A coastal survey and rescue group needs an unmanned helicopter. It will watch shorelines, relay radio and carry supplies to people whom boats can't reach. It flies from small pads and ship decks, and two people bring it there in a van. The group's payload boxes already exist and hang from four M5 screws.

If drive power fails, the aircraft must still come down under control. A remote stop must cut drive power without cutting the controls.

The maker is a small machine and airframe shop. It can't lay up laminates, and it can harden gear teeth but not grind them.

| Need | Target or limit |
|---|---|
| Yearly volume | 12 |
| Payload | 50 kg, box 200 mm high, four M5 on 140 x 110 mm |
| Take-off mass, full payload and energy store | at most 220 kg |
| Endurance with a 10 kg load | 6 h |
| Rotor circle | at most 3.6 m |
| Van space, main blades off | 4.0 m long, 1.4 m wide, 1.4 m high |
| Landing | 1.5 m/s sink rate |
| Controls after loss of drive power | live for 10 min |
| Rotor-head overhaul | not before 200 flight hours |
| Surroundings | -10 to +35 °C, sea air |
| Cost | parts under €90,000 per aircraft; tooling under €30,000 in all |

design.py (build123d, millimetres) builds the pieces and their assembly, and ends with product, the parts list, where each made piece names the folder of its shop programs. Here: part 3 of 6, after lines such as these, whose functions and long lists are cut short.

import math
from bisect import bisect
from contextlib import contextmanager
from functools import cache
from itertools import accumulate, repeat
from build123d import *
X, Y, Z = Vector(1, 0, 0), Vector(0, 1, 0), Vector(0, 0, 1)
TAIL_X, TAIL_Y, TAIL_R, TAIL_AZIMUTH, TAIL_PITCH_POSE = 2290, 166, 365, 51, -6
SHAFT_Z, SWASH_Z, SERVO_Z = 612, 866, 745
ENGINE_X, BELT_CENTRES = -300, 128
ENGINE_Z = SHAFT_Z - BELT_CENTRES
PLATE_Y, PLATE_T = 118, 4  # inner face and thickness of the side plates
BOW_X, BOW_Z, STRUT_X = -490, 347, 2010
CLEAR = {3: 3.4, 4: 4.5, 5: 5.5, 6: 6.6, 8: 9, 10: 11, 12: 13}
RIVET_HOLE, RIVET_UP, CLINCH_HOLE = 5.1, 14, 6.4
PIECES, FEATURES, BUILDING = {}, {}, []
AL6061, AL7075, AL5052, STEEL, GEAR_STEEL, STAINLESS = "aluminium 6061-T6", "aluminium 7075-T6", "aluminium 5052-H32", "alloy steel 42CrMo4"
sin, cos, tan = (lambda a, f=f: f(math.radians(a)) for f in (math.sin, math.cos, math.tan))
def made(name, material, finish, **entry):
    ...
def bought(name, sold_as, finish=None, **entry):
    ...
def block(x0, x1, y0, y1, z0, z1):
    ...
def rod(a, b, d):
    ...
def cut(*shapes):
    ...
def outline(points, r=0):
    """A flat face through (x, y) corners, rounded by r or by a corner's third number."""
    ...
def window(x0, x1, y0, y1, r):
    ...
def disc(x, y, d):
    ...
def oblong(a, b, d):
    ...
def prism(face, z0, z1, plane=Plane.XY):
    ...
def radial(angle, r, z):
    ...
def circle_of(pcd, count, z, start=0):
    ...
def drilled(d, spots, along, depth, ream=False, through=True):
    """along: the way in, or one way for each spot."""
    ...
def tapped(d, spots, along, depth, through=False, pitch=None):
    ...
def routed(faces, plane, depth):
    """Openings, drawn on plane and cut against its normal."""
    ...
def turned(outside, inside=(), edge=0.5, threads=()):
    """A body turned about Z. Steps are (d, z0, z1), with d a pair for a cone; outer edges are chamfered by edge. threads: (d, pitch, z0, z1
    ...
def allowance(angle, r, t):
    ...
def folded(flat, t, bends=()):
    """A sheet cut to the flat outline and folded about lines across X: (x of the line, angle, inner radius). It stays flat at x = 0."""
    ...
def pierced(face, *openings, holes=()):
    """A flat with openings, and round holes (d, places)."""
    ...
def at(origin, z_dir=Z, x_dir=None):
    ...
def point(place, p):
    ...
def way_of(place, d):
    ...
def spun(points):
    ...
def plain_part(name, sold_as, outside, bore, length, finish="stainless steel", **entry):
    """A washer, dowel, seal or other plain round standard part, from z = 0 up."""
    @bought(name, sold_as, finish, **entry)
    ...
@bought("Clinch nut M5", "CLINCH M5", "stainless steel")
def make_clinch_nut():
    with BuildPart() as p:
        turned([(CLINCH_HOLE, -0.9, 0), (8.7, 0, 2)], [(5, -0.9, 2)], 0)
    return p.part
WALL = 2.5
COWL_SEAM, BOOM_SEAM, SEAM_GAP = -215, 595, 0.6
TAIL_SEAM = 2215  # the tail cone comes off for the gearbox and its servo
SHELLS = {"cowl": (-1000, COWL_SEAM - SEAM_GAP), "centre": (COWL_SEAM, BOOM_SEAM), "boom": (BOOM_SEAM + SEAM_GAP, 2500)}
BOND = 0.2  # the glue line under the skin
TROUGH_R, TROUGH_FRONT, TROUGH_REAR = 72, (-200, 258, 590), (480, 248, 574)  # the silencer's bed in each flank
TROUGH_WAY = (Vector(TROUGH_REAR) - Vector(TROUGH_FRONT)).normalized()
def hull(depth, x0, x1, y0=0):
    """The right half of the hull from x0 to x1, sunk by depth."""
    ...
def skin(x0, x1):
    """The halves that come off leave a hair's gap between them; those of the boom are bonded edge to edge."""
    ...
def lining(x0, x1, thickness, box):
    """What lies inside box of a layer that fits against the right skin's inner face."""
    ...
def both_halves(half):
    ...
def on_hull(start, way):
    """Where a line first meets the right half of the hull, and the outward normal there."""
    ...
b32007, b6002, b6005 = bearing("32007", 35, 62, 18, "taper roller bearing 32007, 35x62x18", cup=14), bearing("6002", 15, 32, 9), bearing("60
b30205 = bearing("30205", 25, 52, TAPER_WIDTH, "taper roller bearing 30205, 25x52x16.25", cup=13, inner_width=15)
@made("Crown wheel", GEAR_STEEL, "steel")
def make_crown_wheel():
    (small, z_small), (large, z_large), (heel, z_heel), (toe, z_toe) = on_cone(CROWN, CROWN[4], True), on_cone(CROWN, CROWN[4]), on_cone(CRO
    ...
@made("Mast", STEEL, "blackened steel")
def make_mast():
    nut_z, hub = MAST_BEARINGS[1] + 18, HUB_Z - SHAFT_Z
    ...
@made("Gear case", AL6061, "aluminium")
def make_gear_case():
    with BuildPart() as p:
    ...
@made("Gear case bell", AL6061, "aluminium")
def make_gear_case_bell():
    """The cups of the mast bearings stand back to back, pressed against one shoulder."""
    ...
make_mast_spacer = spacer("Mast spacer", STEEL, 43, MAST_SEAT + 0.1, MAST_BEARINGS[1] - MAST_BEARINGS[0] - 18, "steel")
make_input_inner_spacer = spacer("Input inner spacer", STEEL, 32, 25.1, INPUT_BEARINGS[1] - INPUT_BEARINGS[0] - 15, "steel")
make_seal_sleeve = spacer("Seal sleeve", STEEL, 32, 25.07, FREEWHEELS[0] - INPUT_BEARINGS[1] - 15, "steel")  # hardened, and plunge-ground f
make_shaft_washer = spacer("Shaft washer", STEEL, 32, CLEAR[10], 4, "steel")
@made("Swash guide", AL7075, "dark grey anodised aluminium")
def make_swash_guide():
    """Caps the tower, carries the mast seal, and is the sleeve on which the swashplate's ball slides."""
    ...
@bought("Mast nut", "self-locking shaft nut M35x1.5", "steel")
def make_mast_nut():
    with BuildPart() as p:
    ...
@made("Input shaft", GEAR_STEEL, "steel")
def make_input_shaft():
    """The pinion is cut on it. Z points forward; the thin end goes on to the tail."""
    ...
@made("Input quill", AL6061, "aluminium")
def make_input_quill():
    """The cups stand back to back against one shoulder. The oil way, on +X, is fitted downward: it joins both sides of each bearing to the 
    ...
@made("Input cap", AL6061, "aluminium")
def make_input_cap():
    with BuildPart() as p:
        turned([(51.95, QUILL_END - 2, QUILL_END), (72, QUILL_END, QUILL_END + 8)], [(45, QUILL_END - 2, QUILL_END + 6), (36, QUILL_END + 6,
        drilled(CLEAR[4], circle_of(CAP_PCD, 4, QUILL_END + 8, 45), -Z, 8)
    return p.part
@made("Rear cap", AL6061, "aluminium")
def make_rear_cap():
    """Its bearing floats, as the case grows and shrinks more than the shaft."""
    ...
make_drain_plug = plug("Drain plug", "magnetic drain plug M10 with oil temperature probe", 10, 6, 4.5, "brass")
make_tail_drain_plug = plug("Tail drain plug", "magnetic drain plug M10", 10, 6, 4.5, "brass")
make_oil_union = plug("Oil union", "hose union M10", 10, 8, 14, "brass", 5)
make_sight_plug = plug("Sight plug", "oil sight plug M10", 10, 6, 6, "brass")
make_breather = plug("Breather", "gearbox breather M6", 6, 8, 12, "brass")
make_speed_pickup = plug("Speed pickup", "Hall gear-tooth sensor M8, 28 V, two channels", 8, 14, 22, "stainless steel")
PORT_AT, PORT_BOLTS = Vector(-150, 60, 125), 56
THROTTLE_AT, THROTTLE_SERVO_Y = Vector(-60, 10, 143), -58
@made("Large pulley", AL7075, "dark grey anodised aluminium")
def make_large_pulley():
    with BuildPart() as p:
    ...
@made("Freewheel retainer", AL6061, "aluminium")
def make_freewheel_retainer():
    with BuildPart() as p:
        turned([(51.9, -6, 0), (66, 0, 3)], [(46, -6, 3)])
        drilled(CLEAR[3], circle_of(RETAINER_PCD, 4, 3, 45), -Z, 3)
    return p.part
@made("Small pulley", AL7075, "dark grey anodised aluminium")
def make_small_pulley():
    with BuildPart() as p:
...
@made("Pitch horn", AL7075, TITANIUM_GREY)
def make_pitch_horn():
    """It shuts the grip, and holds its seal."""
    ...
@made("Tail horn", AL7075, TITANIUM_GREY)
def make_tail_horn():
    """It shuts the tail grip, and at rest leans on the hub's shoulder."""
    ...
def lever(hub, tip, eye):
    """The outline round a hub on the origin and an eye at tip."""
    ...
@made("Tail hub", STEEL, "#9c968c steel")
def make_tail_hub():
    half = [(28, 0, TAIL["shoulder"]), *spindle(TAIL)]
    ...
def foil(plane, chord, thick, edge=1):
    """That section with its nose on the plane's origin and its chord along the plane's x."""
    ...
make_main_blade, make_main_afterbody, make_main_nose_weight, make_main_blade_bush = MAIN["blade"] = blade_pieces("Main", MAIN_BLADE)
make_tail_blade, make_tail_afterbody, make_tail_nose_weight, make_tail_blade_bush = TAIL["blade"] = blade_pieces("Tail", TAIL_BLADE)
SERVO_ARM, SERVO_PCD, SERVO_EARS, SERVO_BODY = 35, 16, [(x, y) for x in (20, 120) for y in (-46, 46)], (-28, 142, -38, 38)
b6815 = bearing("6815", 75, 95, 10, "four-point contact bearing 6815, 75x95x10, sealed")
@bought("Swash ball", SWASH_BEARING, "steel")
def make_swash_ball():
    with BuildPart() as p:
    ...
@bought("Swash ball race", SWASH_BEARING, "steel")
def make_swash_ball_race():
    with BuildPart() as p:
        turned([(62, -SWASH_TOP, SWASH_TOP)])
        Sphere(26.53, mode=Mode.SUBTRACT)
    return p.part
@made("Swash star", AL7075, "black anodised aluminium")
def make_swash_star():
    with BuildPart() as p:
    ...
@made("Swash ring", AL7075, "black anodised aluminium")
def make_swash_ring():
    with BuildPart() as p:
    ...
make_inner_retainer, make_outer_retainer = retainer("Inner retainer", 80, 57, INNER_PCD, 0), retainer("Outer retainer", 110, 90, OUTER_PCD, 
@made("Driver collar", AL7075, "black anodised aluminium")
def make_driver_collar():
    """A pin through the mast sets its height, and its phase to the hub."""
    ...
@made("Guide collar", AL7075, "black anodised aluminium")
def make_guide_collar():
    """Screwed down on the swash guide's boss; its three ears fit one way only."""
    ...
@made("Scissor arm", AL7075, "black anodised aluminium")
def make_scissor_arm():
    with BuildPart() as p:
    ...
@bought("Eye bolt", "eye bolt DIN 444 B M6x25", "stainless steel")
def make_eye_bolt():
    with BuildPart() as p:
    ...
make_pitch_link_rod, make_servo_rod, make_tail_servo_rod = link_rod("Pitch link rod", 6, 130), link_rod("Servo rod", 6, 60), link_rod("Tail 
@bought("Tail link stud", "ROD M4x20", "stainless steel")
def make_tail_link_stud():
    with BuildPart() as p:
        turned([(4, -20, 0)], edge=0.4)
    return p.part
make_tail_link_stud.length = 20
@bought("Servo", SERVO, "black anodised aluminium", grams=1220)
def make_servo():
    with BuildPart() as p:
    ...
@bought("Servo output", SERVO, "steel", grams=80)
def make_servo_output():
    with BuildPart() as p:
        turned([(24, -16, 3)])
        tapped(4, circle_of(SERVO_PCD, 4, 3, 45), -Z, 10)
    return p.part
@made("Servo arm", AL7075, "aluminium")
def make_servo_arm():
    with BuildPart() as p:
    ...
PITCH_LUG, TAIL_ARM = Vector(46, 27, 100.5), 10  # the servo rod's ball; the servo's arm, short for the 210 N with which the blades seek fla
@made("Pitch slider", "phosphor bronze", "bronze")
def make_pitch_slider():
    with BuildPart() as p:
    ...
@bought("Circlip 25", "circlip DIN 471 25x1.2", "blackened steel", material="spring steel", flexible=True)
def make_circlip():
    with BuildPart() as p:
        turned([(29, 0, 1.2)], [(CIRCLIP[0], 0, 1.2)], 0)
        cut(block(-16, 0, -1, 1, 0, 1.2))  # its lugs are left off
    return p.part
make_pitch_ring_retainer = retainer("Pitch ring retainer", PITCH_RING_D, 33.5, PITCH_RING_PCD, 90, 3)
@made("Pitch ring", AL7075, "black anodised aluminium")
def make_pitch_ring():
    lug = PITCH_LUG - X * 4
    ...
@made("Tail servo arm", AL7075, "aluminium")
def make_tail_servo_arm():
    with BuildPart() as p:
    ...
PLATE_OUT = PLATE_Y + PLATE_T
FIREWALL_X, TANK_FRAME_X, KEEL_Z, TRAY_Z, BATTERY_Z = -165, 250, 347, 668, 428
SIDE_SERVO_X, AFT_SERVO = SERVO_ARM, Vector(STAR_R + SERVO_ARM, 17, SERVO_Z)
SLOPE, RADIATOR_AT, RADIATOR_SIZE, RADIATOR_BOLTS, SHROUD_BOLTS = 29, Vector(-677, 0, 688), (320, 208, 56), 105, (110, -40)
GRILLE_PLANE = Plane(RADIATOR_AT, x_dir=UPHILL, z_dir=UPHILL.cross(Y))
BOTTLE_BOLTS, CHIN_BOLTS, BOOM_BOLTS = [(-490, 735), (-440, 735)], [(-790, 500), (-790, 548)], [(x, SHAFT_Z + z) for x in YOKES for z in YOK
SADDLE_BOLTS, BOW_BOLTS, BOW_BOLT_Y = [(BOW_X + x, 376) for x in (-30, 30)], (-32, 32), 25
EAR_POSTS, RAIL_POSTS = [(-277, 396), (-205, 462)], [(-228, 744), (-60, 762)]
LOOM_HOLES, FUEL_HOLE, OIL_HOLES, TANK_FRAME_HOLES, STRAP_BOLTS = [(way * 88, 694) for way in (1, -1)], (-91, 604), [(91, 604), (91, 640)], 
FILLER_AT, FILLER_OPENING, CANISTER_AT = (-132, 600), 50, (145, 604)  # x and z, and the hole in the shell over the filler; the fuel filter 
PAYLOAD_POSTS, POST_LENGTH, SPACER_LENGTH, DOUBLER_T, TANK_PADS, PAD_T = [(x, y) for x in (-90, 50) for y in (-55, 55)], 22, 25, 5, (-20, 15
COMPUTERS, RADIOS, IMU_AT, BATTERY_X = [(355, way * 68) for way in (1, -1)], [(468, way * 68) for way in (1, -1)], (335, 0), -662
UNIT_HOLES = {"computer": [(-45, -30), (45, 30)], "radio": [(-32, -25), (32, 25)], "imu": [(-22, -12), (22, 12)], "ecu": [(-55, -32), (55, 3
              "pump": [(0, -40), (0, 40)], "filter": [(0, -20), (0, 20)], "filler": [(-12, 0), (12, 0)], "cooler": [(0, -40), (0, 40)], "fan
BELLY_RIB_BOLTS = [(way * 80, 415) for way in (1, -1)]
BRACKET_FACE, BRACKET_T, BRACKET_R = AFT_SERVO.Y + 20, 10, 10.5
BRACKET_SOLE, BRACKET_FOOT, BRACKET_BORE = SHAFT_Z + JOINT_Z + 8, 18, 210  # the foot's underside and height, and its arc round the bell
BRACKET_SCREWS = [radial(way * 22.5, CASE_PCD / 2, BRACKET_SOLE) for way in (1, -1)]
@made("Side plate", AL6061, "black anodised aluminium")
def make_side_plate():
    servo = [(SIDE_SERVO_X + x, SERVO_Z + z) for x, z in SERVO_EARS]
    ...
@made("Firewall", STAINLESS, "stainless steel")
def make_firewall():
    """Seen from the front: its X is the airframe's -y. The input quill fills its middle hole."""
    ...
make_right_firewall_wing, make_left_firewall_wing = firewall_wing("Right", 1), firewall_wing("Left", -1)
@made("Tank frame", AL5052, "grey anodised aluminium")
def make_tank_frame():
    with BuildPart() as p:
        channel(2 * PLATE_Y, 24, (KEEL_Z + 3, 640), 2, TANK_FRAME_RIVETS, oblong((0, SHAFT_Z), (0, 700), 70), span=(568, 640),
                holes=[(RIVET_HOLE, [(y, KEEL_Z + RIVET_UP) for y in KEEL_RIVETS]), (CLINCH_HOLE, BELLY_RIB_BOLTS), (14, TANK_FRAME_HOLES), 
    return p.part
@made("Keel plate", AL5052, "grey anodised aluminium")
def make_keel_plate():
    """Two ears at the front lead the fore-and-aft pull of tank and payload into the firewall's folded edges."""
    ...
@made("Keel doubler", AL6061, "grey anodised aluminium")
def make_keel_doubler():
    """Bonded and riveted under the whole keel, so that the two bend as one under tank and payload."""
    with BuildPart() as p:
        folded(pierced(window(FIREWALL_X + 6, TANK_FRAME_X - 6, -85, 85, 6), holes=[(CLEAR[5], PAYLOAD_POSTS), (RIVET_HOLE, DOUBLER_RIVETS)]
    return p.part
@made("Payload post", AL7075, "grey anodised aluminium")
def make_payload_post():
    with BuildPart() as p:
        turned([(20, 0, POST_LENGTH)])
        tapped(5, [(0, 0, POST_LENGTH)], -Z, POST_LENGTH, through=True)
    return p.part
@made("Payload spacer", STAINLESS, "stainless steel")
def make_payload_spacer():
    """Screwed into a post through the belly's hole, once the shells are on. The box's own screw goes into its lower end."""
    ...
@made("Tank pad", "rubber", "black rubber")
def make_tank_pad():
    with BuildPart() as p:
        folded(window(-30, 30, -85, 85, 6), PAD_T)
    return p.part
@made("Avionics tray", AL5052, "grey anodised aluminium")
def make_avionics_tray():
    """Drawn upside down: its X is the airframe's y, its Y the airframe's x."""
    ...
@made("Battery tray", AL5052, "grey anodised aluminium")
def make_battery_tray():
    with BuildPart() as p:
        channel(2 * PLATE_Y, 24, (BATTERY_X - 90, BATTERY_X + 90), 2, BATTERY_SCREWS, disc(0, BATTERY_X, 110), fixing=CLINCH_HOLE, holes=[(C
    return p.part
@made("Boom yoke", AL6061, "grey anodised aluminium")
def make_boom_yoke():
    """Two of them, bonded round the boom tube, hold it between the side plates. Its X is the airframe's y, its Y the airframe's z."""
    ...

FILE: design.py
@made("Servo bracket", AL6061, "grey anodised aluminium")
def make_servo_bracket():
    """Holds the aft servo on the gearbox's flange, under two of its screws and close behind the servo's rod."""
    sole, toe, heel = BRACKET_SOLE, 90, 122
    frame = outline([(toe, sole), (heel, sole), (heel, 678, BRACKET_R), (280, 678, 10), (280, 800, 10), (130, 800, 5), (130, 784), (264, 784, BRACKET_R), (264, 706, BRACKET_R), (toe, 706)])
    with BuildPart() as p:
        add([prism(window(toe, heel, -50, 50, 0), sole, sole + BRACKET_FOOT), in_side_view(frame, BRACKET_FACE - BRACKET_T, BRACKET_FACE)])
        cut(rod(Z * sole, Z * SERVO_Z, BRACKET_BORE))
        drilled(CLEAR[5], BRACKET_SCREWS, Z, BRACKET_FOOT)
        tapped(5, [(AFT_SERVO.X + x, BRACKET_FACE, SERVO_Z + z) for x, z in SERVO_EARS], -Y, BRACKET_T, through=True)
    return p.part


# ---------------------------------------------------------------- fuel tank of 24 litres
TANK_X, TANK_Z, TANK_WALL, TANK_STRAPS = (-156, 241), (KEEL_Z + 3 + PAD_T, 556), 3, (-128, 208)

TANK_SIDE = [(118, TANK_Z[0]), (160, 392), (177, 470), (166, TANK_Z[1])]
TANK_PORTS = [(162, -62), (-85, -136)]  # pick-up with level sender; inlet with vent
TANK_BEADS, BEAD_DEPTH, BEAD_WIDTH = (-24, 100), 6, (20, 44)  # at the floor and at the mouth


def tank_body(depth):
    side = outline([*TANK_SIDE, *((-y, z) for y, z in TANK_SIDE[::-1])], 22)
    floor, mouth = (w / 2 + depth / 4 for w in BEAD_WIDTH)
    beads = [(x + dx, sunk) for x in TANK_BEADS for dx, sunk in ((-mouth, 0), (-floor, BEAD_DEPTH), (floor, BEAD_DEPTH), (mouth, 0))]
    hoop = lambda x, sunk: Plane.YZ.offset(x) * (side.outer_wire().offset_2d(-sunk) if sunk else side.outer_wire())
    body = Solid.make_loft([hoop(x, depth + sunk) for x, sunk in ((TANK_X[0] + depth, 0), *beads, (TANK_X[1] - depth, 0))], ruled=True)
    return body.fillet(14 - depth, [e for end in (0, -1) for e in body.faces().sort_by(Axis.X)[end].edges()])


@made("Fuel tank", "HDPE", "#e6e2d4 plastic")
def make_fuel_tank():
    with BuildPart() as p:
        add(tank_body(0))
        cut(tank_body(TANK_WALL))
        drilled(22, [(x, y, TANK_Z[1]) for x, y in TANK_PORTS], -Z, TANK_WALL + 2)
    return p.part


@bought("Tank strap", "webbing strap 25 mm with cam buckle", "black fabric", material="fabric")
def make_tank_strap():
    side = outline([*TANK_SIDE, *((-y, z) for y, z in TANK_SIDE[::-1])], 22)
    inside = (side + outline([(-TANK_SIDE[0][0] - 1, TANK_Z[0] + 2), (-86, KEEL_Z - DOUBLER_T), (86, KEEL_Z - DOUBLER_T), (TANK_SIDE[0][0] + 1, TANK_Z[0] + 2), (0, 400)])).face()
    with BuildPart() as p:
        add(prism(Face(inside.outer_wire().offset_2d(1.2)), -12.5, 12.5, Plane.YZ))
        cut(prism(inside, -13, 13, Plane.YZ))
    return p.part


# ---------------------------------------------------------------- legs
BOW_T, BOW_W, FOOT_W, SHOULDER_Y, SHOULDER_R, HEEL_R, TOE_RISE, TOE = 15, 92, 66, 161, 135, 135, 2, 20  # 7075-T6 is rolled to nine thicknesses, no tighter
LEG_ANGLE = 46
SADDLE_HEIGHT, SADDLE_STEP, SADDLE_FLOOR = 40, 25, 5  # at its ends and front rib, under the engine, between the ribs
# The straight between shoulder and heel, which puts the heel on the floor
LEG_LENGTH = (BOW_Z - BOW_T - (SHOULDER_R + HEEL_R + BOW_T) * (1 - cos(LEG_ANGLE))) / sin(LEG_ANGLE)


@made("Leg bow", AL7075, "light grey paint")
def make_leg_bow():
    shoulder, heel = allowance(LEG_ANGLE, SHOULDER_R, BOW_T), allowance(LEG_ANGLE + TOE_RISE, HEEL_R, BOW_T)
    leg = SHOULDER_Y + shoulder
    end = leg + LEG_LENGTH + heel + TOE
    half = [(leg + 1, BOW_W / 2), (leg + LEG_LENGTH - 1, FOOT_W / 2), (end, FOOT_W / 2, 18)]
    right = [*((x, -y, *r) for x, y, *r in half), *half[::-1]]
    with BuildPart() as p:
        folded(outline(right + [(-x, -y, *r) for x, y, *r in right]), BOW_T,
               [bend for way in (1, -1) for bend in ((way * (SHOULDER_Y + shoulder / 2), -LEG_ANGLE, SHOULDER_R), (way * (leg + LEG_LENGTH + heel / 2), LEG_ANGLE + TOE_RISE, HEEL_R))])
        for way in (1, -1):
            heel_centre = Vector(way * (SHOULDER_Y + (SHOULDER_R + BOW_T + HEEL_R) * sin(LEG_ANGLE) + LEG_LENGTH * cos(LEG_ANGLE)), 0, 2 * BOW_T + HEEL_R - BOW_Z)
            down, onward = Vector(way * sin(TOE_RISE), 0, -cos(TOE_RISE)), Vector(way * cos(TOE_RISE), 0, sin(TOE_RISE))
            drilled(12, [heel_centre + down * HEEL_R + onward * (TOE - 18)], down, BOW_T)
        drilled(CLEAR[8], [(way * BOW_BOLT_Y, x, BOW_T) for way in (1, -1) for x in BOW_BOLTS], -Z, BOW_T)
    return p.part


@made("Leg saddle", AL7075, "grey anodised aluminium")
def make_leg_saddle():
    """A beam between the side plates. The bow is bolted to its middle and bears on its ends, so that the legs spring without bending the plates."""
    with BuildPart() as p:
        add(block(-BOW_W / 2, BOW_W / 2, -PLATE_Y, PLATE_Y, 0, SADDLE_HEIGHT))
        cut(block(-18, 18, -PLATE_Y, PLATE_Y, SADDLE_FLOOR, SADDLE_HEIGHT), prism(window(-28, BOW_W, 26 - PLATE_Y, PLATE_Y - 26, 8.5), SADDLE_STEP, SADDLE_HEIGHT))
        for way in (1, -1):
            tapped(8, [(x, way * BOW_BOLT_Y, 0) for x in BOW_BOLTS], Z, 16.5)
            tapped(8, [(x - BOW_X, way * PLATE_Y, z - BOW_Z) for x, z in SADDLE_BOLTS], Y * -way, 19)
    return p.part


STRUT_D, STRUT_TOP, STRUT_TUBE_END, FOOT_TOP = 20, 574, 146, 45


def tube(name, d, wall, length):
    @made(name, AL7075, "grey anodised aluminium")
    def make():
        with BuildPart() as p:
            with BuildSketch():
                Circle(d / 2)
                Circle(d / 2 - wall, mode=Mode.SUBTRACT)
            extrude(amount=length)
        return p.part
    make.section = (d, wall, length)
    return make


make_strut_tube = tube("Strut tube", STRUT_D, 2, STRUT_TOP - STRUT_TUBE_END)


@made("Strut rod", AL7075, "black paint")
def make_strut_rod():
    with BuildPart() as p:
        turned([(10, FOOT_TOP - 16, FOOT_TOP), (22, FOOT_TOP, FOOT_TOP + 34), (STRUT_D, FOOT_TOP + 34, STRUT_TUBE_END), (STRUT_D - 4.15, STRUT_TUBE_END, STRUT_TUBE_END + 40)], threads=[(10, 1.5, FOOT_TOP - 16, FOOT_TOP - 3)])
    return p.part


@made("Strut foot", "phosphor bronze", "#6f6440 bronze")
def make_strut_foot():
    with BuildPart() as p:
        turned([((30, 38), 0, 4), (38, 4, 9), ((38, 22), 9, 17), (22, 17, 28), (27, 28, FOOT_TOP)], [(10.5, FOOT_TOP - 4, FOOT_TOP)])
        tapped(10, [(0, 0, FOOT_TOP)], -Z, 19)
    return p.part


# ---------------------------------------------------------------- exhaust; its Z runs aft along the silencer
# The pipe is lagged and keeps inboard until it meets the cowl's notch. The gas runs in a core with packing round it, which holds the silencer's shell near 250 C;
# the shell lies in the middle of its bed, and a bright shield stands between them with air on both its sides.
EXHAUST_D, EXHAUST_WALL, EXHAUST_R, EXHAUST_SLOPE, FLANGE_T, GASKET_T, LAGGING = 38, 1.5, 57, 3, 5, 1, 10
EXHAUST_RUN, PIPE_IN = [(58, 90), (57, -39), (58, 35), (132, 0)], 130  # straights, each with the bend after it; the length inside the silencer
SILENCER_D, SILENCER_T, NOSE_LENGTH, BARREL_LENGTH, TAILPIPE_AT, HANGER_AT, HANGER_RISE = 118, 0.8, 200, 330, Vector(-8, -22), 292, 80
NOSE_PROFILE = [(EXHAUST_D / 2 + 0.1, 0), (28, 0), (34, 6), (42, 45), (50, 98), (56, 155), (SILENCER_D / 2 - SILENCER_T, NOSE_LENGTH)]  # inside
SILENCER_LENGTH, CORE_D, CORE_FROM, BAFFLE_AT, SEAM_W, SEAM_RIVETS = NOSE_LENGTH + BARREL_LENGTH, 89, PIPE_IN - 5, 400, 10, range(25, 520, 44)


def exhaust_path(start=0, short=0):
    """The pipe's centre line: from the flange along X, bending toward Y. It may start later, and end short."""
    edges, spot, heading = [], Vector(), 0
    for length, angle in EXHAUST_RUN:
        edges.append(Edge.make_line(spot if edges else X * start, spot + radial(heading, length if angle else length - short, 0)))
        spot = edges[-1] @ 1
        if angle:
            inward = heading + math.copysign(90, angle)
            centre = spot + radial(inward, EXHAUST_R, 0)
            edges.append(Edge.make_three_point_arc(*(centre - radial(inward + angle * k / 2, EXHAUST_R, 0) for k in range(3))))
            spot, heading = edges[-1] @ 1, heading + angle
    return Wire(edges)


PORT = Vector(ENGINE_X, 0, ENGINE_Z) + PORT_AT
PIPE = at(PORT + Y * (GASKET_T + FLANGE_T), (-sin(EXHAUST_SLOPE), 0, -cos(EXHAUST_SLOPE)), Y)
SILENCER = PIPE * at(exhaust_path() @ 1, exhaust_path() % 1, Z.cross(exhaust_path() % 1)) * Pos(0, 0, -PIPE_IN)  # its X points to the hull, its Y down
HANGER_Y, HANGER_T, HANGER_BUSH = 263, 3, (10, 6.4, 3.3)
HANGER = at(Vector(point(SILENCER, Z * HANGER_AT).X, HANGER_Y, point(SILENCER, Z * HANGER_AT).Z), Y, (-cos(EXHAUST_SLOPE), 0, sin(EXHAUST_SLOPE)))


def hanger_post():
    eye = point(HANGER, Y * HANGER_RISE)
    return round(eye.X, 1), round(eye.Z, 1)


@made("Hanger post", STAINLESS, "stainless steel")
def make_hanger_post():
    with BuildPart() as p:
        turned([(14, PLATE_OUT, HANGER_Y)])
        tapped(6, [(0, 0, PLATE_OUT)], Z, 16)
        tapped(6, [(0, 0, HANGER_Y)], -Z, 16)
    return p.part


def port_face():
    return pierced(outline([(-10, -39, 8), (10, -39, 8), (28, 0, 26), (10, 39, 8), (-10, 39, 8), (-28, 0, 26)]), disc(0, 0, EXHAUST_D - 3), holes=[(CLEAR[8], [(0, way * PORT_BOLTS / 2) for way in (1, -1)])])


@bought("Exhaust gasket", "exhaust gasket for the engine's port, beaded stainless steel", "stainless steel")
def make_exhaust_gasket():
    with BuildPart() as p:
        add(prism(port_face(), 0, GASKET_T))
    return p.part


@made("Exhaust flange", STAINLESS, "stainless steel")
def make_exhaust_flange():
    with BuildPart() as p:
        folded(port_face(), FLANGE_T)
    return p.part


@made("Exhaust pipe", STAINLESS, "stainless steel")
def make_exhaust_pipe():
    with BuildPart() as p:
        with BuildSketch(Plane.YZ):
            Circle(EXHAUST_D / 2)
            Circle(EXHAUST_D / 2 - EXHAUST_WALL, mode=Mode.SUBTRACT)
        sweep(path=exhaust_path())
    return p.part


@bought("Exhaust lagging", "exhaust wrap of silica felt tape faced with foil, 10 thick as wound, 1100 C, with its lock wire", "#c4c6cc stainless steel", material="felt", grams=160)
def make_exhaust_lagging():
    with BuildPart() as p:
        with BuildSketch(Plane.YZ.offset(LAGGING)):
            Circle(EXHAUST_D / 2 + LAGGING)
            Circle(EXHAUST_D / 2, mode=Mode.SUBTRACT)
        sweep(path=exhaust_path(LAGGING, PIPE_IN + 1))
    return p.part


def nose_flank(out):
    return Edge.make_spline([(r + out, z) for r, z in NOSE_PROFILE[2:]], [(0.2, 1), (0, 1)])


@made("Silencer nose", STAINLESS, "#c4c6cc stainless steel")
def make_silencer_nose():
    inside = Wire([Edge.make_line(*NOSE_PROFILE[:2]), Edge.make_tangent_arc(NOSE_PROFILE[1], (1, 0), NOSE_PROFILE[2]), nose_flank(0)])
    with BuildPart() as p:
        (r, _), (corner, _), (flank_r, rise) = NOSE_PROFILE[:3]
        outside = [Edge.make_line((r, -SILENCER_T), (corner, -SILENCER_T)), Edge.make_tangent_arc((corner, -SILENCER_T), (1, 0), (flank_r + SILENCER_T, rise)), nose_flank(SILENCER_T)]
        revolve(Plane.XZ * Face(Wire([*inside.edges(), *outside, Edge.make_line(inside @ 0, outside[0] @ 0), Edge.make_line(inside @ 1, outside[2] @ 1)])), Axis.Z)
        BUILDING[-1].update(mandrel=inside)
    return p.part


@made("Silencer barrel", STAINLESS, "#c4c6cc stainless steel")
def make_silencer_barrel():
    with BuildPart() as p:
        turned([(SILENCER_D, 0, BARREL_LENGTH)], [(SILENCER_D - 2 * SILENCER_T, 0, BARREL_LENGTH)], 0)
    return p.part


def seam_rivets():
    """Radius and station of each."""
    flank_line = nose_flank(SILENCER_T + SEAM_W / 2)
    return [(flank_line.intersect(Axis((0, z, 0), X)).vertex().X if z < NOSE_LENGTH else (SILENCER_D + SEAM_W) / 2, z) for z in SEAM_RIVETS]


@made("Silencer seam", STAINLESS, "#c4c6cc stainless steel")
def make_silencer_seam():
    def side(out):
        points = nose_flank(SILENCER_T + out).positions([k / 8 for k in range(9)])
        return [*(Edge.make_three_point_arc(*points[k:k + 3]) for k in range(0, 8, 2)), Edge.make_line(points[-1], (points[-1].X, SILENCER_LENGTH))]
    inner, outer = side(0.05), side(SEAM_W)
    with BuildPart() as p:
        strip = Face(Wire([*inner, *outer, Edge.make_line(inner[0] @ 0, outer[0] @ 0), Edge.make_line(inner[-1] @ 1, outer[-1] @ 1)]))
        folded(pierced(strip if strip.normal_at().Z > 0 else -strip, holes=[(3.1, seam_rivets())]), SILENCER_T)
    return p.part


@made("Silencer core", STAINLESS, "stainless steel")
def make_silencer_core():
    with BuildPart() as p:
        turned([(CORE_D, 0, SILENCER_LENGTH - CORE_FROM)], [(CORE_D - 2 * SILENCER_T, 0, SILENCER_LENGTH - CORE_FROM)], 0)
    return p.part


@made("Silencer core head", STAINLESS, "stainless steel")
def make_silencer_core_head():
    """It slides on the pipe as the core grows."""
    with BuildPart() as p:
        folded(pierced(disc(0, 0, CORE_D), disc(0, 0, EXHAUST_D + 0.6)), 1)
    return p.part


@bought("Silencer packing", "silencer packing of ceramic fibre, 13 thick, 1260 C", "white", material="ceramic fibre", grams=330)
def make_silencer_packing():
    core, pipe, shell = CORE_D / 2 + 1, EXHAUST_D / 2 + 1, [(r - 0.3, z) for r, z in NOSE_PROFILE[1:]]
    with BuildPart() as p:
        add(spun([(pipe, shell[0][1]), *shell, (shell[-1][0], SILENCER_LENGTH), (core, SILENCER_LENGTH), (core, CORE_FROM - 1), (pipe, CORE_FROM - 1)]))
    return p.part


@made("Silencer end", STAINLESS, "#c4c6cc stainless steel")
def make_silencer_end():
    with BuildPart() as p:
        folded(pierced(disc(0, 0, SILENCER_D), holes=[(EXHAUST_D + 0.2, [TAILPIPE_AT])]), 1)
    return p.part


@made("Silencer baffle", STAINLESS, "stainless steel")
def make_silencer_baffle():
    with BuildPart() as p:
        folded(pierced(disc(0, 0, CORE_D - 2 * SILENCER_T - 0.1), holes=[(14, circle_of(62, 10, 0))]), 1)
    return p.part


TAILPIPE_RUN = (62, 25, 28)  # straight, bend, straight
TAILPIPE = SILENCER * Pos(0, 0, SILENCER_LENGTH) * at(TAILPIPE_AT - Z * 40, -Y, Z)
TAILPIPE_MOUTH = point(TAILPIPE, Vector(TAILPIPE_RUN[0], EXHAUST_R) + radial(TAILPIPE_RUN[1] - 90, EXHAUST_R, 0) + radial(TAILPIPE_RUN[1], TAILPIPE_RUN[2] - 8, 0))


@made("Tailpipe", STAINLESS, "#4a4034 stainless steel")
def make_tailpipe():
    before, angle, after = TAILPIPE_RUN
    with BuildPart() as p:
        with BuildLine() as path:
            first = Line((0, 0), (before, 0))
            bend = JernArc(first @ 1, first % 1, EXHAUST_R, angle)
            Line(bend @ 1, bend @ 1 + bend % 1 * after)
        with BuildSketch(Plane.YZ):
            Circle(EXHAUST_D / 2)
            Circle(EXHAUST_D / 2 - EXHAUST_WALL, mode=Mode.SUBTRACT)
        sweep(path=path.line)
    return p.part


SHIELD_T, SHIELD_ARC, SHIELD_LENGTH, SHIELD_GRIP, SHIELD_SPACER = 0.5, 112, 370, 8, 4.7
SHIELD_R, SHIELD_POSTS = TROUGH_R - SHIELD_SPACER - 0.15, [(angle, z) for angle in (-35, 35) for z in (25, 190, 345)]  # its back; its rivets round and along the bed
BED = at(Vector(TROUGH_FRONT) + TROUGH_WAY * (COWL_SEAM + 1 - TROUGH_FRONT[0]), TROUGH_WAY, TROUGH_WAY.cross(Z))  # its X points to the hull
SHIELD = Rot(0, 0, -SHIELD_ARC / 2) * at(X * SHIELD_R, -X, Y) * Pos(-0.5, -SHIELD_LENGTH, 0)  # in the bed
make_shield_spacer = plain_part("Shield spacer", "spacer sleeve 8x5.2x4.7, stainless", 8, 5.2, SHIELD_SPACER)


@made("Heat shield", STAINLESS, "stainless steel")
def make_heat_shield():
    """Stands off the silencer's bed on spacers, open at both ends to the air that leaves the cowl."""
    width = allowance(SHIELD_ARC, SHIELD_R - SHIELD_T, SHIELD_T)
    with BuildPart() as p:
        folded(window(-1, width + 2, 0, SHIELD_LENGTH, 0), SHIELD_T, [(width / 2 + 0.5, SHIELD_ARC, SHIELD_R - SHIELD_T)])
        for angle, z in SHIELD_POSTS:
            drilled(RIVET_HOLE, [point(SHIELD.inverse(), radial(angle, SHIELD_R, z))], way_of(SHIELD.inverse(), radial(angle, -1, 0)), SHIELD_T + 0.2)
    return p.part


@made("Silencer hanger", STAINLESS, "stainless steel")
def make_silencer_hanger():
    """Its slot slides on a bush as the hot silencer grows by 4."""
    with BuildPart() as p:
        folded(pierced(outline([(-24, SILENCER_D / 2), (24, SILENCER_D / 2), (18, HANGER_RISE + 12, 8), (-14, HANGER_RISE + 12, 8)]), oblong((-1, HANGER_RISE), (5, HANGER_RISE), HANGER_BUSH[0] + 0.6)), HANGER_T)
    return p.part

# ---------------------------------------------------------------- shells; each is drawn as the right one
SKIN, WHITE, NYLON = "PC-ABS", "white paint", "PA12"
MAST_HOLE, PUCK_X, WHIP_X, BLADE_AERIAL_X, ALTIMETER_X = 146, 690, 875, 1368, 335
GRILLE_EDGE = [(-521, 0), (-528, 62, 150), (-544, 112, 14), (-726, 120, 400), (-836, 117, 40), (-853, 98, 14), (-861, 0)]  # x and y
INLET, LOUVRES = (-385, -310, 44, 54), [((-462, 95), (-428, 129)), ((-418, 95), (-384, 129)), ((-374, 96), (-341, 129))]
CHAMFER_SLOTS, CHEEK_SLOT = [((-487, 777), (-449, 786)), ((-415, 795), (-374, 803)), ((-338, 810), (-297, 815))], ((-744, 589), (-699, 513))  # x and z
CHEEK_SLOT_W = 20
FLANK_NOTCH, NOSE_WINDOW, BELLY_SLOT = (-311, 547, 654), (30, 488, 555), (BOW_X - BOW_W / 2 - 5, BOW_X + BOW_W / 2 + 5, 186)
LAMP_AT, KEY_AT, PROBE_AT, CHIN_WHIP = (-463, 422), (-394, 708), (361, 67), Vector(-835, 0, 436)
AIR_OUTLET = (-425, -255, 80)  # in the belly
SKIN_SCREWS = {"cowl": [(-291, 425), (-282, 456), (-304, 383), (-258, 745)], "centre": [(-189, 496), (-153, 740), (81, 781), (264, 399), (266, 427)],
               "boom": [(619, 729), (629, 562), (HANGERS[1], 762)], "cone": [(2231, 606), (2231, 632)]}
DECK_SCREWS = {"cowl": [(-236, 18), (-560, 130), (-740, 132)], "centre": [(-194, 18), (584, 18)]}  # x and y
CHIN_SCREW, FIN_LEAD_X, FIN_LEAD, TAIL_SERVO_LEAD = (-835, 18), 1972, (-26, 658), (-43, 619)
SPAR_FOOT, SPAR_HEAD, SPAR_D = Vector(2010, 0, 652), Vector(2168, 0, 1056), 16
FROM_ABOVE, FROM_BELOW = Plane.XY.offset(1000), Plane((0, 0, 280), x_dir=X, z_dir=-Z)
FROM_AHEAD = Plane((-950, 0, 0), x_dir=-Y, z_dir=-X)


def sided(shape, side):
    return shape if side > 0 else shape.mirror(Plane.XZ)


def flipped(v, side):
    return Vector(v.X, side * v.Y, v.Z)


@cache
def on_flank(x, z):
    return on_hull((x, 300, z), -Y)


@cache
def on_deck(x, y):
    return on_hull((x, y, 1050), -Z)


def screw_seats(shell):
    """Place and outward normal of each screw in a right shell."""
    return [*(on_flank(*spot) for spot in SKIN_SCREWS[shell]), *(on_deck(*spot) for spot in DECK_SCREWS.get(shell, ())), *([on_hull((*CHIN_SCREW, 200), Z)] if shell == "cowl" else [])]


def seam_point(x, top=True):
    """Where the two halves meet on the deck or the belly, and the outward normal there."""
    spot, normal = on_hull((x, 0.01, 1050 if top else 200), -Z if top else Z)
    return Vector(x, 0, spot.Z), Vector(normal.X, 0, normal.Z).normalized()

def from_flank(side):
    """The plane outside that flank, and how a face drawn in x and z lies on it."""
    return Plane((0, side * 300, 0), x_dir=X * -side, z_dir=Y * side), lambda face: Rot(0, 180, 0) * -face if side > 0 else face


def shell(name, side):
    body = skin(*SHELLS["boom" if name == "cone" else name])
    if name in ("boom", "cone"):
        body = body & (block(TAIL_SEAM, 2500, 0, 300, 0, 1100) if name == "cone" else block(0, TAIL_SEAM - SEAM_GAP, 0, 300, 0, 1100))
    add(sided(body, side))
    drilled(CLEAR[4], [flipped(spot, side) for spot, _ in screw_seats(name)], [flipped(-normal, side) for _, normal in screw_seats(name)], WALL + 1)


def across_seam(half):
    return outline([*half, *((x, -y, *r) for x, y, *r in half[-2:0:-1])])


def cowl(side):
    plane, facing = from_flank(side)
    shell("cowl", side)
    front, rear, narrow, wide = INLET
    routed([across_seam(GRILLE_EDGE), outline([(front, -narrow), (rear, -wide), (rear, wide), (front, narrow)], 14), *(oblong((a[0], side * a[1]), (b[0], side * b[1]), 12) for a, b in LOUVRES)], FROM_ABOVE, 415)
    routed([facing(f) for f in (*(oblong(a, b, 16) for a, b in CHAMFER_SLOTS), oblong(*CHEEK_SLOT, CHEEK_SLOT_W), window(FLANK_NOTCH[0], COWL_SEAM + 40, *FLANK_NOTCH[1:], 30))], plane, 200)
    routed([window(-NOSE_WINDOW[0], NOSE_WINDOW[0], *NOSE_WINDOW[1:], 9)], FROM_AHEAD, 80)
    routed([window(*BELLY_SLOT[:2], -BELLY_SLOT[2], BELLY_SLOT[2], 8), window(*AIR_OUTLET[:2], -AIR_OUTLET[2], AIR_OUTLET[2], 20)], FROM_BELOW, 130)
    routed([disc(CHIN_WHIP.X, 0, 22)], FROM_BELOW, 190)
    for d, (spot, normal) in [(8.5, on_flank(*LAMP_AT)), *([(19.5, on_flank(*KEY_AT))] if side < 0 else [])]:
        drilled(d, [flipped(spot, side)], flipped(-normal, side), WALL + 1)


def centre_shell(side):
    shell("centre", side)
    routed([disc(0, 0, MAST_HOLE)], FROM_ABOVE, 90)
    routed([disc(x, -y, 12) for x, y in PAYLOAD_POSTS if y * side > 0] + [disc(ALTIMETER_X, 0, 14)], FROM_BELOW, 110)
    plane, facing = from_flank(side)
    routed([facing(disc(*hanger_post(), 20) if side > 0 else disc(*FILLER_AT, FILLER_OPENING))], plane, 130)
    if side > 0:
        spot, normal = on_deck(*PROBE_AT)
        drilled(8.5, [spot], -normal, WALL + 1)
        drilled(RIVET_HOLE, [point(BED, radial(angle, TROUGH_R, z)) for angle, z in SHIELD_POSTS], [way_of(BED, radial(angle, 1, 0)) for angle, _ in SHIELD_POSTS], WALL + 1)


def boom_shell(side):
    shell("boom", side)
    exit_x = SPAR_FOOT.X + (seam_point(2035)[0].Z - SPAR_FOOT.Z) * (SPAR_HEAD.X - SPAR_FOOT.X) / (SPAR_HEAD.Z - SPAR_FOOT.Z)
    routed([disc(PUCK_X, 0, 16), disc(WHIP_X, 0, 10), disc(FIN_LEAD_X, 0, 10), oblong((exit_x - 4, 0), (exit_x + 50, 0), 18)], FROM_ABOVE, 330)
    routed([disc(STRUT_X, 0, STRUT_D + 2), disc(BLADE_AERIAL_X, 0, 10), disc(WHIP_X, 0, 10)], FROM_BELOW, 300)


def tail_cone(side):
    shell("cone", side)
    if side > 0:
        cut(prism(Pos(TAIL_X, SHAFT_Z) * lever(54, Vector(PITCH_LUG.Y + 3, PITCH_LUG.X), 26), -15, -300, Plane.XZ))


def shell_pair(name, build, material=SKIN):
    def one(title, side):
        @made(f"{title} {name}", material, WHITE)
        def make():
            with BuildPart() as p:
                build(side)
            return p.part
        return make
    return one("Right", 1), one("Left", -1)


make_right_cowl, make_left_cowl = shell_pair("cowl", cowl)
make_right_centre_shell, make_left_centre_shell = shell_pair("centre shell", centre_shell)
make_right_boom_shell, make_left_boom_shell = shell_pair("boom shell", boom_shell)
make_right_tail_cone, make_left_tail_cone = shell_pair("tail cone", tail_cone, NYLON)

# ---------------------------------------------------------------- printed frames under the skin
UNDER_SKIN = WALL + BOND


def both_sides(seats, sides=(1, -1)):
    return [(flipped(spot, side), flipped(normal, side)) for side in sides for spot, normal in seats]


def bosses(seats):
    """A boss with an insert's hole under each screw of the skin."""
    if seats:
        add([rod(spot - normal * (UNDER_SKIN + 1), spot - normal * (UNDER_SKIN + 12), 13) for spot, normal in seats])
        cut(*(rod(spot, spot - normal * (UNDER_SKIN + 12), 5) for spot, normal in seats))


def in_side_view(face, y0=0, y1=300):
    return prism(face, -y0, -y1, Plane.XZ)


def skin_bracket(span, plan, posts, seats, side):
    """A pad against the skin, on hollow posts that are screwed to the side plate."""
    room = hull(UNDER_SKIN, *span)
    add(sided(lining(*span, 4, in_side_view(plan, PLATE_OUT)), side))
    add([sided((room & rod((x, PLATE_OUT, z), (x, 300, z), 22)).solid(), side) for x, z in posts])
    bosses(both_sides(seats, [side]))
    cut(*(rod((x, side * y, z), (x, side * 300, z), d) for x, z in posts for y, d in ((0, CLEAR[5]), (PLATE_OUT + 6, 14))))


def bracket_pair(name, *words):
    def one(title, side):
        @made(f"{title} {name}", NYLON, "dark grey plastic")
        def make():
            with BuildPart() as p:
                span, plan, posts, screws = words
                skin_bracket(span, outline(plan, 10), posts, [on_flank(*s) for s in screws], side)
            return p.part
        return make
    return one("Right", 1), one("Left", -1)


EAR_SCREWS, RAIL_SCREWS, BELLY_SCREWS = SKIN_SCREWS["cowl"][:3] + SKIN_SCREWS["centre"][:1], SKIN_SCREWS["cowl"][3:] + SKIN_SCREWS["centre"][1:3], SKIN_SCREWS["centre"][3:]
CROWN_SCREWS, GRILLE_SCREWS = [DECK_SCREWS["cowl"][0], DECK_SCREWS["centre"][0]], DECK_SCREWS["cowl"][1:]
make_right_seam_ear, make_left_seam_ear = bracket_pair("seam ear", (-340, -160), [(-318, 371), (-268, 371), (-174, 450), (-174, 508), (-232, 508), (-304, 466)], EAR_POSTS, EAR_SCREWS)
make_right_shoulder_rail, make_left_shoulder_rail = bracket_pair("shoulder rail", (-290, 110), [(-274, 726), (-140, 724), (96, 768), (96, 796), (-140, 770), (-274, 762)], RAIL_POSTS, RAIL_SCREWS)


@made("Crown strap", NYLON, "dark grey plastic")
def make_crown_strap():
    """On the firewall's top; it ties the upper corners of both cowls and both centre shells together."""
    front, span = FIREWALL_X - 1, (-270, -150)
    with BuildPart() as p:
        add(both_halves(lining(*span, 4, block(-250, front, 0, 32, 900, 1000)) + (hull(UNDER_SKIN + 1, *span) & block(front - 5, front, 0, 32, STRAP_BOLTS[0][1] - 12, 1000))))
        bosses(both_sides([on_deck(*s) for s in CROWN_SCREWS]))
        cut(*(rod((front - 5, y, z), (front, y, z), CLEAR[5]) for y, z in STRAP_BOLTS))
    return p.part


@made("Belly rib", NYLON, "dark grey plastic")
def make_belly_rib():
    back, span = TANK_FRAME_X + 2, (240, 300)
    with BuildPart() as p:
        add(both_halves(lining(*span, 4, block(back, 280, 100, 300, 386, 442)) + (hull(UNDER_SKIN + 1, *span) & block(back, back + 5, 0, 300, 392, 438))))
        bosses(both_sides([on_flank(*s) for s in BELLY_SCREWS]))
        cut(*(rod((back, y, z), (back + 5, y, z), CLEAR[5]) for y, z in BELLY_RIB_BOLTS))
    return p.part


PANE_AT, PANE_LEAN, PANE_SIZE, CHIN_WEB = Vector(-906, 0, 524), 27, (72, 82), -812
PANE = Plane(PANE_AT, x_dir=-Y, z_dir=(-cos(PANE_LEAN), 0, -sin(PANE_LEAN)))
CAMERA_Z, CAMERA_HOLES = 524, [(-18, -18), (18, 18)]


@made("Chin frame", NYLON, "black plastic")
def make_chin_frame():
    room, seat = hull(UNDER_SKIN, -1000, -760), screw_seats("cowl")[-1:]
    with BuildPart() as p:
        add(both_halves(room & (block(-950, CHIN_WEB, 0, 42, 476, 570) + block(-846, -824, 0, 28, 400, 480))))
        cut(prism(window(-34, 34, 486, 562, 5), -950, CHIN_WEB, Plane.YZ), prism(window(-PANE_SIZE[0] / 2 - 0.3, PANE_SIZE[0] / 2 + 0.3, -PANE_SIZE[1] / 2 - 0.3, PANE_SIZE[1] / 2 + 0.3, 5), -3.1, 40, PANE))
        add([block(CHIN_WEB, CHIN_WEB + 5, -PLATE_Y, PLATE_Y, 482, 566), *(block(CHIN_WEB, -778, way * (PLATE_Y - 11), way * PLATE_Y, 482, 566) for way in (1, -1))])
        cut(*(rod((x, -PLATE_Y, z), (x, PLATE_Y, z), 5) for x, z in CHIN_BOLTS), rod((CHIN_WEB - 1, 0, CAMERA_Z), (CHIN_WEB + 6, 0, CAMERA_Z), 18))
        cut(*(rod((CHIN_WEB - 1, y, CAMERA_Z - z), (CHIN_WEB + 6, y, CAMERA_Z - z), CLEAR[4]) for y, z in CAMERA_HOLES))
        cut(*(rod(flipped(spot, side), flipped(spot - normal * 15, side), 5) for spot, normal in seat for side in (1, -1)))
        add(rod(CHIN_WHIP, CHIN_WHIP + Z * 30, 20))
        cut(rod(CHIN_WHIP, CHIN_WHIP + Z * 34, 9), Pos(CHIN_WHIP) * block(0, 20, -3, 3, 22, 34))
    return p.part


@made("Window pane", "acrylic", "#101014 plastic")
def make_window_pane():
    with BuildPart() as p:
        folded(window(-PANE_SIZE[0] / 2, PANE_SIZE[0] / 2, -PANE_SIZE[1] / 2, PANE_SIZE[1] / 2, 5), 3)
    return p.part


# The fan draws 0.5 m3/s through grille and radiator, which carries off 25 kW at a rise of 42 K; the air leaves by belly, notches and louvres.
GRILLE_POSTS, GRILLE_RIBS, RIB_PITCH, GRILLE_SLOT, RADIATOR_T = [(x, y) for x in (-81, 81) for y in (-84, 84)], 6, 54, 7.6, RADIATOR_SIZE[2]
FAN_AT, FAN_D, FAN_T, SHROUD_T = Vector(35, 0, -50), 200, 70, 3
BOX_ROOM, BOX_Z, BOX_WALL, BOX_NOTCH = (178, 198), (BATTERY_Z + 2.3, 534), 2.4, (-81, -22, 522)  # the battery's box; its notch for the terminals, from y to y and up to z
SNORKEL_SHARE, FLUE_AT, FLUE_D = 0.6, Vector(-110, 70), 40  # the share of the cheek's slot that feeds the box; its flue to the fan


@made("Grille", NYLON, "black plastic")
def make_grille():
    """Its skirt comes down on the radiator's rim, and its tabs take the cowls' upper screws."""
    span, ribs = (-1000, -500), [RIB_PITCH * (k - (GRILLE_RIBS - 1) / 2) for k in range(GRILLE_RIBS)]
    length, width = RADIATOR_SIZE[0] / 2, RADIATOR_SIZE[1] / 2
    plan = (Face(across_seam(GRILLE_EDGE).outer_wire().offset_2d(7, Kind.INTERSECTION)) + [oblong((x, y - 8), (x, y), 24) for x, y in GRILLE_SCREWS]).face()
    slots = [window(x - GRILLE_SLOT / 2, x + GRILLE_SLOT / 2, 3, width - 3, 0) for rib in [ribs[0] - RIB_PITCH, *ribs] for x in (rib + RIB_PITCH * (k + 0.5) / 5 for k in range(5)) if abs(x) < length - 8]
    skirt, posts = (window(-length, length, 0, width, 0) - window(2 - length, length - 2, -1, width - 2, 0)).face(), [(x, y) for x, y in GRILLE_POSTS if y > 0]
    with BuildPart() as p:
        half = lining(*span, 3, prism(plan, 585, 900)) - [prism(f, 0, 200, GRILLE_PLANE) for f in slots]
        half += [(hull(0.5, *span) & prism(window(x - 1.5, x + 1.5, 0, 108, 0), 30, 200, GRILLE_PLANE)) - hull(UNDER_SKIN + 1, *span) for x in ribs]
        half += [hull(UNDER_SKIN + 2, *span) & prism(face, RADIATOR_T / 2, 200, GRILLE_PLANE) for face in (skirt, *(disc(x, y, 15) for x, y in posts))]
        half -= [prism(disc(x, y, d), z, 200, GRILLE_PLANE) for x, y in posts for d, z in ((CLEAR[4], 0), (9, RADIATOR_T / 2 + 4))]
        add(both_halves(half))
        bosses(both_sides([on_deck(*s) for s in GRILLE_SCREWS]))
    return p.part


def in_radiator_axes(body):
    return Location(GRILLE_PLANE).inverse() * body


def round_battery(size, grow, z0, z1):
    """A block of that length and width over the battery's middle, grown on all four sides."""
    x, y = size[0] / 2 + grow, size[1] / 2 + grow
    return in_radiator_axes(prism(window(BATTERY_X - x, BATTERY_X + x, -y, y, 5 + grow), z0, z1))


def battery_box(wall):
    """The air in box, snorkel and flue, grown by wall. The snorkel's wall ends on the cowl."""
    high, low = map(Vector, CHEEK_SLOT)
    snorkel = in_side_view(oblong(low, low + (high - low) * SNORKEL_SHARE, CHEEK_SLOT_W + 2 * wall), 50 - wall)
    snorkel = sided(snorkel & hull(UNDER_SKIN, -1000, -500) if wall else snorkel, -1)
    return [round_battery(BOX_ROOM, wall, BOX_Z[0], BOX_Z[1] + wall), in_radiator_axes(snorkel), rod(FLUE_AT + Z * (FAN_AT.Z + SHROUD_T), FLUE_AT - Z * 135, FLUE_D + 2 * wall)]


@made("Fan shroud", NYLON, "black plastic")
def make_fan_shroud():
    """In the radiator's axes. Its hood turns the hot air aft, over a box that shuts the battery in on its tray.
    The fan draws outside air through that box from the left cheek's slot"""
    length, width, top = RADIATOR_SIZE[0] / 2, RADIATOR_SIZE[1] / 2, -RADIATOR_T / 2 - 0.3
    hood, back, (left, right, head) = FAN_AT.X - FAN_D / 2 - 8, BATTERY_X + BOX_ROOM[0] / 2, BOX_NOTCH
    with BuildPart() as p:
        add(prism(window(-length, length, -width, width, 4), FAN_AT.Z, top))
        cut(prism(window(SHROUD_T - length, length - SHROUD_T, SHROUD_T - width, width - SHROUD_T, 2), FAN_AT.Z + SHROUD_T, top), rod(FAN_AT, FAN_AT + Z * SHROUD_T, FAN_D - 8))
        add([block(hood - BOX_WALL / 2, hood + BOX_WALL / 2, -BOX_ROOM[1] / 2, BOX_ROOM[1] / 2, FAN_AT.Z - FAN_T - 20, FAN_AT.Z), *battery_box(BOX_WALL)])
        cut(*battery_box(0))
        add(in_radiator_axes(block(back - 12, back + 1, left - 4, right + 4, BOX_Z[0], head + 4)))  # the notch's rim, which closes in on the battery
        cut(round_battery(BATTERY_SIZE, 0.5, BATTERY_Z, head + 5), in_radiator_axes(prism(window(left, right, BATTERY_Z - 10, head, 5), back - 6, back + 6, Plane.YZ)))
        for x, side in ((way * SHROUD_BOLTS[0], side) for way in (1, -1) for side in (1, -1)):
            add(rod((x, side * (width - 1), SHROUD_BOLTS[1]), (x, side * PLATE_Y, SHROUD_BOLTS[1]), 14))
            cut(rod((x, side * (PLATE_Y - 12), SHROUD_BOLTS[1]), (x, side * PLATE_Y, SHROUD_BOLTS[1]), 5))
        cut(*(rod(FAN_AT + spot, FAN_AT + spot + Z * SHROUD_T, CLEAR[4]) for spot in UNIT_HOLES["fan"]))
    return p.part


AIR_FILTER_TOP = Vector(ENGINE_X, 0, ENGINE_Z) + THROTTLE_AT + Z * 103


@made("Intake duct", NYLON, "black plastic")
def make_intake_duct():
    """Leads the air from the inlet in the rotor fairing down to the filter."""
    def funnel(grow):
        mouth = Vector(sum(INLET[:2]) / 2, 0, 820)
        rings = [(AIR_FILTER_TOP - Z * 6, 109.2), (AIR_FILTER_TOP + Z * 4, 109.2), (mouth, 136), (mouth + Z * 130, 136)]
        return Solid.make_loft([Wire.make_circle(d / 2 + grow, Plane(centre)) for centre, d in rings], ruled=True)
    with BuildPart() as p:
        add((funnel(2) - funnel(0)) & both_halves(hull(UNDER_SKIN + 2, -430, -265)))
    return p.part


RIB_T, BOOM_LOOM, TUBE_HOLE = 6, (0, 664), BOOM_TUBE / 2 + 0.15  # the loom's y and z; half the opening for the boom tube, with its glue


def tube_collar(x0, x1, wall=0):
    return block(x0, x1, -TUBE_HOLE - wall, TUBE_HOLE + wall, SHAFT_Z - TUBE_HOLE - wall, SHAFT_Z + TUBE_HOLE + wall)


def bulkhead(x, span, *openings):
    """The right half of a web that holds the skin on the boom tube."""
    web = (hull(UNDER_SKIN + 1, *span) & block(x + 4 - RIB_T, x + 4, 0, 300, 458, 1000)) - [prism(f, x - 10, x + 10, Plane.YZ) for f in (disc(*BOOM_LOOM, 20), *openings)]
    return web + (tube_collar(x - 12, x + 14, 3) & block(x - 12, x + 14, 0, 300, 0, 1000)) - tube_collar(x - 20, x + 20)


ROOT_SCREWS, RIB_SCREWS = SKIN_SCREWS["boom"][:2], SKIN_SCREWS["boom"][2:]
root_seats = lambda: [*(on_flank(*s) for s in ROOT_SCREWS), on_deck(*DECK_SCREWS["centre"][1])]


@made("Boom root frame", NYLON, "dark grey plastic")
def make_boom_root_frame():
    span, x = (572, 735), HANGERS[0]
    puck, normal = seam_point(PUCK_X)
    with BuildPart() as p:
        half = lining(*span, 3, block(574, 648, 0, 300, 458, 1000) + block(640, 725, 0, 26, 700, 1000)) + bulkhead(x, span, window(-88, 88, 686, 772, 16), window(52, 120, 560, 668, 16), window(-70, 70, 492, 552, 16))
        half += rod(puck - normal * (UNDER_SKIN + 2), puck - normal * 20, 26) & block(0, 900, 0, 30, 0, 900)
        add(both_halves(half))
        bosses(both_sides(root_seats()))
        cut(rod(puck, puck - normal * 21, 13))
    return p.part


@made("Aerial pad", NYLON, "dark grey plastic")
def make_aerial_pad():
    """Straps the seam under the whip aerial, which screws into it from outside."""
    spot, normal = seam_point(WHIP_X)
    with BuildPart() as p:
        boss = rod(spot - normal * (UNDER_SKIN + 2), spot - normal * 17, 20) & block(0, 1000, 0, 30, 0, 900)
        add(both_halves(lining(WHIP_X - 40, WHIP_X + 40, 3, block(WHIP_X - 30, WHIP_X + 30, 0, 26, 700, 1000)) + boss))
        cut(rod(spot, spot - normal * 18, 9))
    return p.part


def boom_rib(name, x, screws, *openings):
    @made(name, NYLON, "dark grey plastic")
    def make():
        span = (x - 20, x + 20)
        with BuildPart() as p:
            add(both_halves(lining(*span, 2.5, block(x - 12, x + 14, 0, 300, 0, 1000)) + bulkhead(x, span, *openings)))
            bosses(both_sides([on_flank(*s) for s in screws]))
        return p.part
    return make


make_front_boom_rib = boom_rib("Front boom rib", HANGERS[1], RIB_SCREWS, window(-50, 50, 684, 738, 14), window(46, 74, 592, 668, 12))
make_rear_boom_rib = boom_rib("Rear boom rib", HANGERS[2], [], window(-36, 36, 682, 708, 10))


@made("Tail frame", NYLON, "dark grey plastic")
def make_tail_frame():
    """Holds the fin's spar, the strut and the skin on the boom tube."""
    span, up, webs = (1980, 2260), (SPAR_HEAD - SPAR_FOOT).normalized(), (STRUT_X, 2218)
    room = hull(UNDER_SKIN + 1, *span)
    with BuildPart() as p:
        half = lining(*span, 2.5, block(1990, 2245, 0, 300, 0, 1000) - [in_side_view(window(x, x + 70, 596, 646, 16)) for x in (2045, 2135)] - prism(window(2050, 2205, -11, 11, 10), 660, 800))
        half += [*(room & block(x - 3, x + 3, 0, 300, 0, 1000) for x in webs), room & rod((STRUT_X, 0, 500), (STRUT_X, 0, STRUT_TOP + 6), 30), room & rod(SPAR_FOOT - up * 5, SPAR_HEAD, 26)]
        add([both_halves(half), tube_collar(STRUT_X - 20, STRUT_X + 25, 3), tube_collar(webs[1] - 20, webs[1] + 3, 3)])
        bosses(both_sides(screw_seats("cone")))
        cut(tube_collar(*span), rod((STRUT_X, 0, 500), (STRUT_X, 0, STRUT_TOP), STRUT_D + 0.3), rod(SPAR_FOOT, SPAR_HEAD, SPAR_D + 0.3))
        cut(rod((1980, *FIN_LEAD), (2060, *FIN_LEAD), 11), rod((1980, *TAIL_SERVO_LEAD), (2260, *TAIL_SERVO_LEAD), 8))
    return p.part


# ---------------------------------------------------------------- fins and fairings; a section is (x of its nose, x of its tail, z, thickness)
UPPER_FIN, LOWER_FIN = [(1801, 2207, 680, 34), (2095, 2309, 1031, 22)], [(1834, 2165, 566, 37), (1962, 2137, 148, 30)]
BLADE_AERIAL, KEEL_AERIAL = [(1300, 1445, 545, 24), (1338, 1420, 430, 16)], [(640, 1040, 530, 34), (760, 990, 416, 28)]
POD_X, POD_Z, POD_W, TAIL_PUCK_X, ROD_AERIAL_X = (2085, 2335), (1031, 1066), 44, 2135, 2288
TAILPLANE_AT, TAILPLANE_SPAN, TAILPLANE_TILT, TAILPLANE_ROOT, TAILPLANE_TIP = Vector(2200, 0, 1047), 286, 6, (-105, 90, 19), (-58, 74, 12)
TAILPLANE_SPAR, FOIL_WALL = (10, 360), 2
# Tall fins lie slantwise in their own axes, to fit the printer
UPPER_FIN_LAY, LOWER_FIN_LAY, KEEL_AERIAL_LAY = Rot(0, 0, 45), Rot(45, 0, 0), Rot(0, 0, 45)
make_fin_spar = tube("Fin spar", SPAR_D, 2, round((SPAR_HEAD - SPAR_FOOT).length))
make_tailplane_spar = tube("Tailplane spar", TAILPLANE_SPAR[0], 2.5, TAILPLANE_SPAR[1])


def wing(root, tip, spar=None, rib=None):
    """A hollow aerofoil between two (plane, chord, thickness), open at the root; a web runs along its spar (from, to, d)."""
    outside = Solid.make_loft([foil(*section, 1.6) for section in (root, tip)], ruled=True)
    span = root[0].z_dir * math.copysign(1, (tip[0].origin - root[0].origin).Z)
    hollow = Solid.make_loft([foil(Plane(plane.origin + plane.x_dir * 4 - span * back, plane.x_dir, plane.z_dir), 0.8 * chord, thick - 2 * FOIL_WALL) for (plane, chord, thick), back in ((root, 0.5), (tip, 4))], ruled=True)
    if rib:
        hollow -= rib
    if not spar:
        return outside - hollow
    a, b, d = spar
    web = prism(window(-30, 30, -d / 2 - 2, d / 2 + 2, 0), -60, (b - a).length + 4, Plane(a, x_dir=root[0].y_dir, z_dir=b - a))
    return outside - (hollow - web) - rod(a - (b - a) * 0.2, b, d + 0.3)


def fin(sections, spar=None):
    """Standing on the boom: its root is cut to the skin. With a spar it has a slotted root rib, which is bonded all over."""
    root, tip = ((Plane((nose, 0, z)), tail - nose, thick) for nose, tail, z, thick in sections)
    boom, (nose, tail, z, _) = both_halves(hull(-BOND, sections[0][0] - 30, sections[0][1] + 40)), sections[0]
    rib = Pos(0, 0, math.copysign(4, sections[1][2] - z)) * boom - prism(oblong((nose + 40, 0), (tail - 100, 0), 10), 0, 1100) if spar else None
    body = wing(root, tip, spar, rib) - boom
    return max(body.solids(), key=lambda s: s.volume)


@made("Upper fin", NYLON, WHITE)
def make_upper_fin():
    with BuildPart() as p:
        add(UPPER_FIN_LAY * (fin(UPPER_FIN, (SPAR_FOOT, SPAR_HEAD, SPAR_D)) - [rod((x, 0, 1020), (x, 0, 1040), 9) for x in (TAIL_PUCK_X, 2222)]))
    return p.part


@made("Lower fin", NYLON, WHITE)
def make_lower_fin():
    with BuildPart() as p:
        add(LOWER_FIN_LAY * fin(LOWER_FIN, (Vector(STRUT_X, 0, STRUT_TOP), Vector(STRUT_X, 0, 140), STRUT_D)))
    return p.part


@made("Blade aerial housing", NYLON, WHITE)
def make_blade_aerial_housing():
    with BuildPart() as p:
        add(fin(BLADE_AERIAL))
    return p.part


@made("Keel aerial housing", NYLON, WHITE)
def make_keel_aerial_housing():
    with BuildPart() as p:
        add(KEEL_AERIAL_LAY * fin(KEEL_AERIAL))
    return p.part


@made("Tailplane half", NYLON, WHITE)
def make_tailplane_half():
    """Z runs out along the span from the spar's middle."""
    root, tip = ((Plane((nose, 0, y)), tail - nose, thick) for (nose, tail, thick), y in ((TAILPLANE_ROOT, POD_W / 2 + 0.1), (TAILPLANE_TIP, TAILPLANE_SPAN)))
    with BuildPart() as p:
        add(wing(root, tip, (Vector(), Z * (TAILPLANE_SPAR[1] / 2 + 1), TAILPLANE_SPAR[0])))
    return p.part


@made("Fin pod", NYLON, WHITE)
def make_fin_pod():
    with BuildPart() as p:
        add(prism(oblong((POD_X[0] + POD_W / 2, 0), (POD_X[1] - POD_W / 2, 0), POD_W), POD_Z[0] + 0.1, POD_Z[1]))
        fillet(p.edges().group_by(Axis.Z)[-1] + p.edges().group_by(Axis.Z)[0], 6)
        cut(rod(SPAR_FOOT, SPAR_HEAD + Z * 0.5, SPAR_D + 0.3), rod(TAILPLANE_AT - Y * 30, TAILPLANE_AT + Y * 30, TAILPLANE_SPAR[0] + 0.3), prism(window(2210, 2310, -8, 8, 6), POD_Z[0], POD_Z[0] + 14))
        cut(*(rod((x, 0, POD_Z[0]), (x, 0, POD_Z[1]), 13) for x in (TAIL_PUCK_X, ROD_AERIAL_X)))
    return p.part


BELLY_POD, BELLY_POD_Z, ALTIMETER_HOLES = (130, 412, 55), 295, [(-36, -28), (36, 28)]  # from x, to x, half width
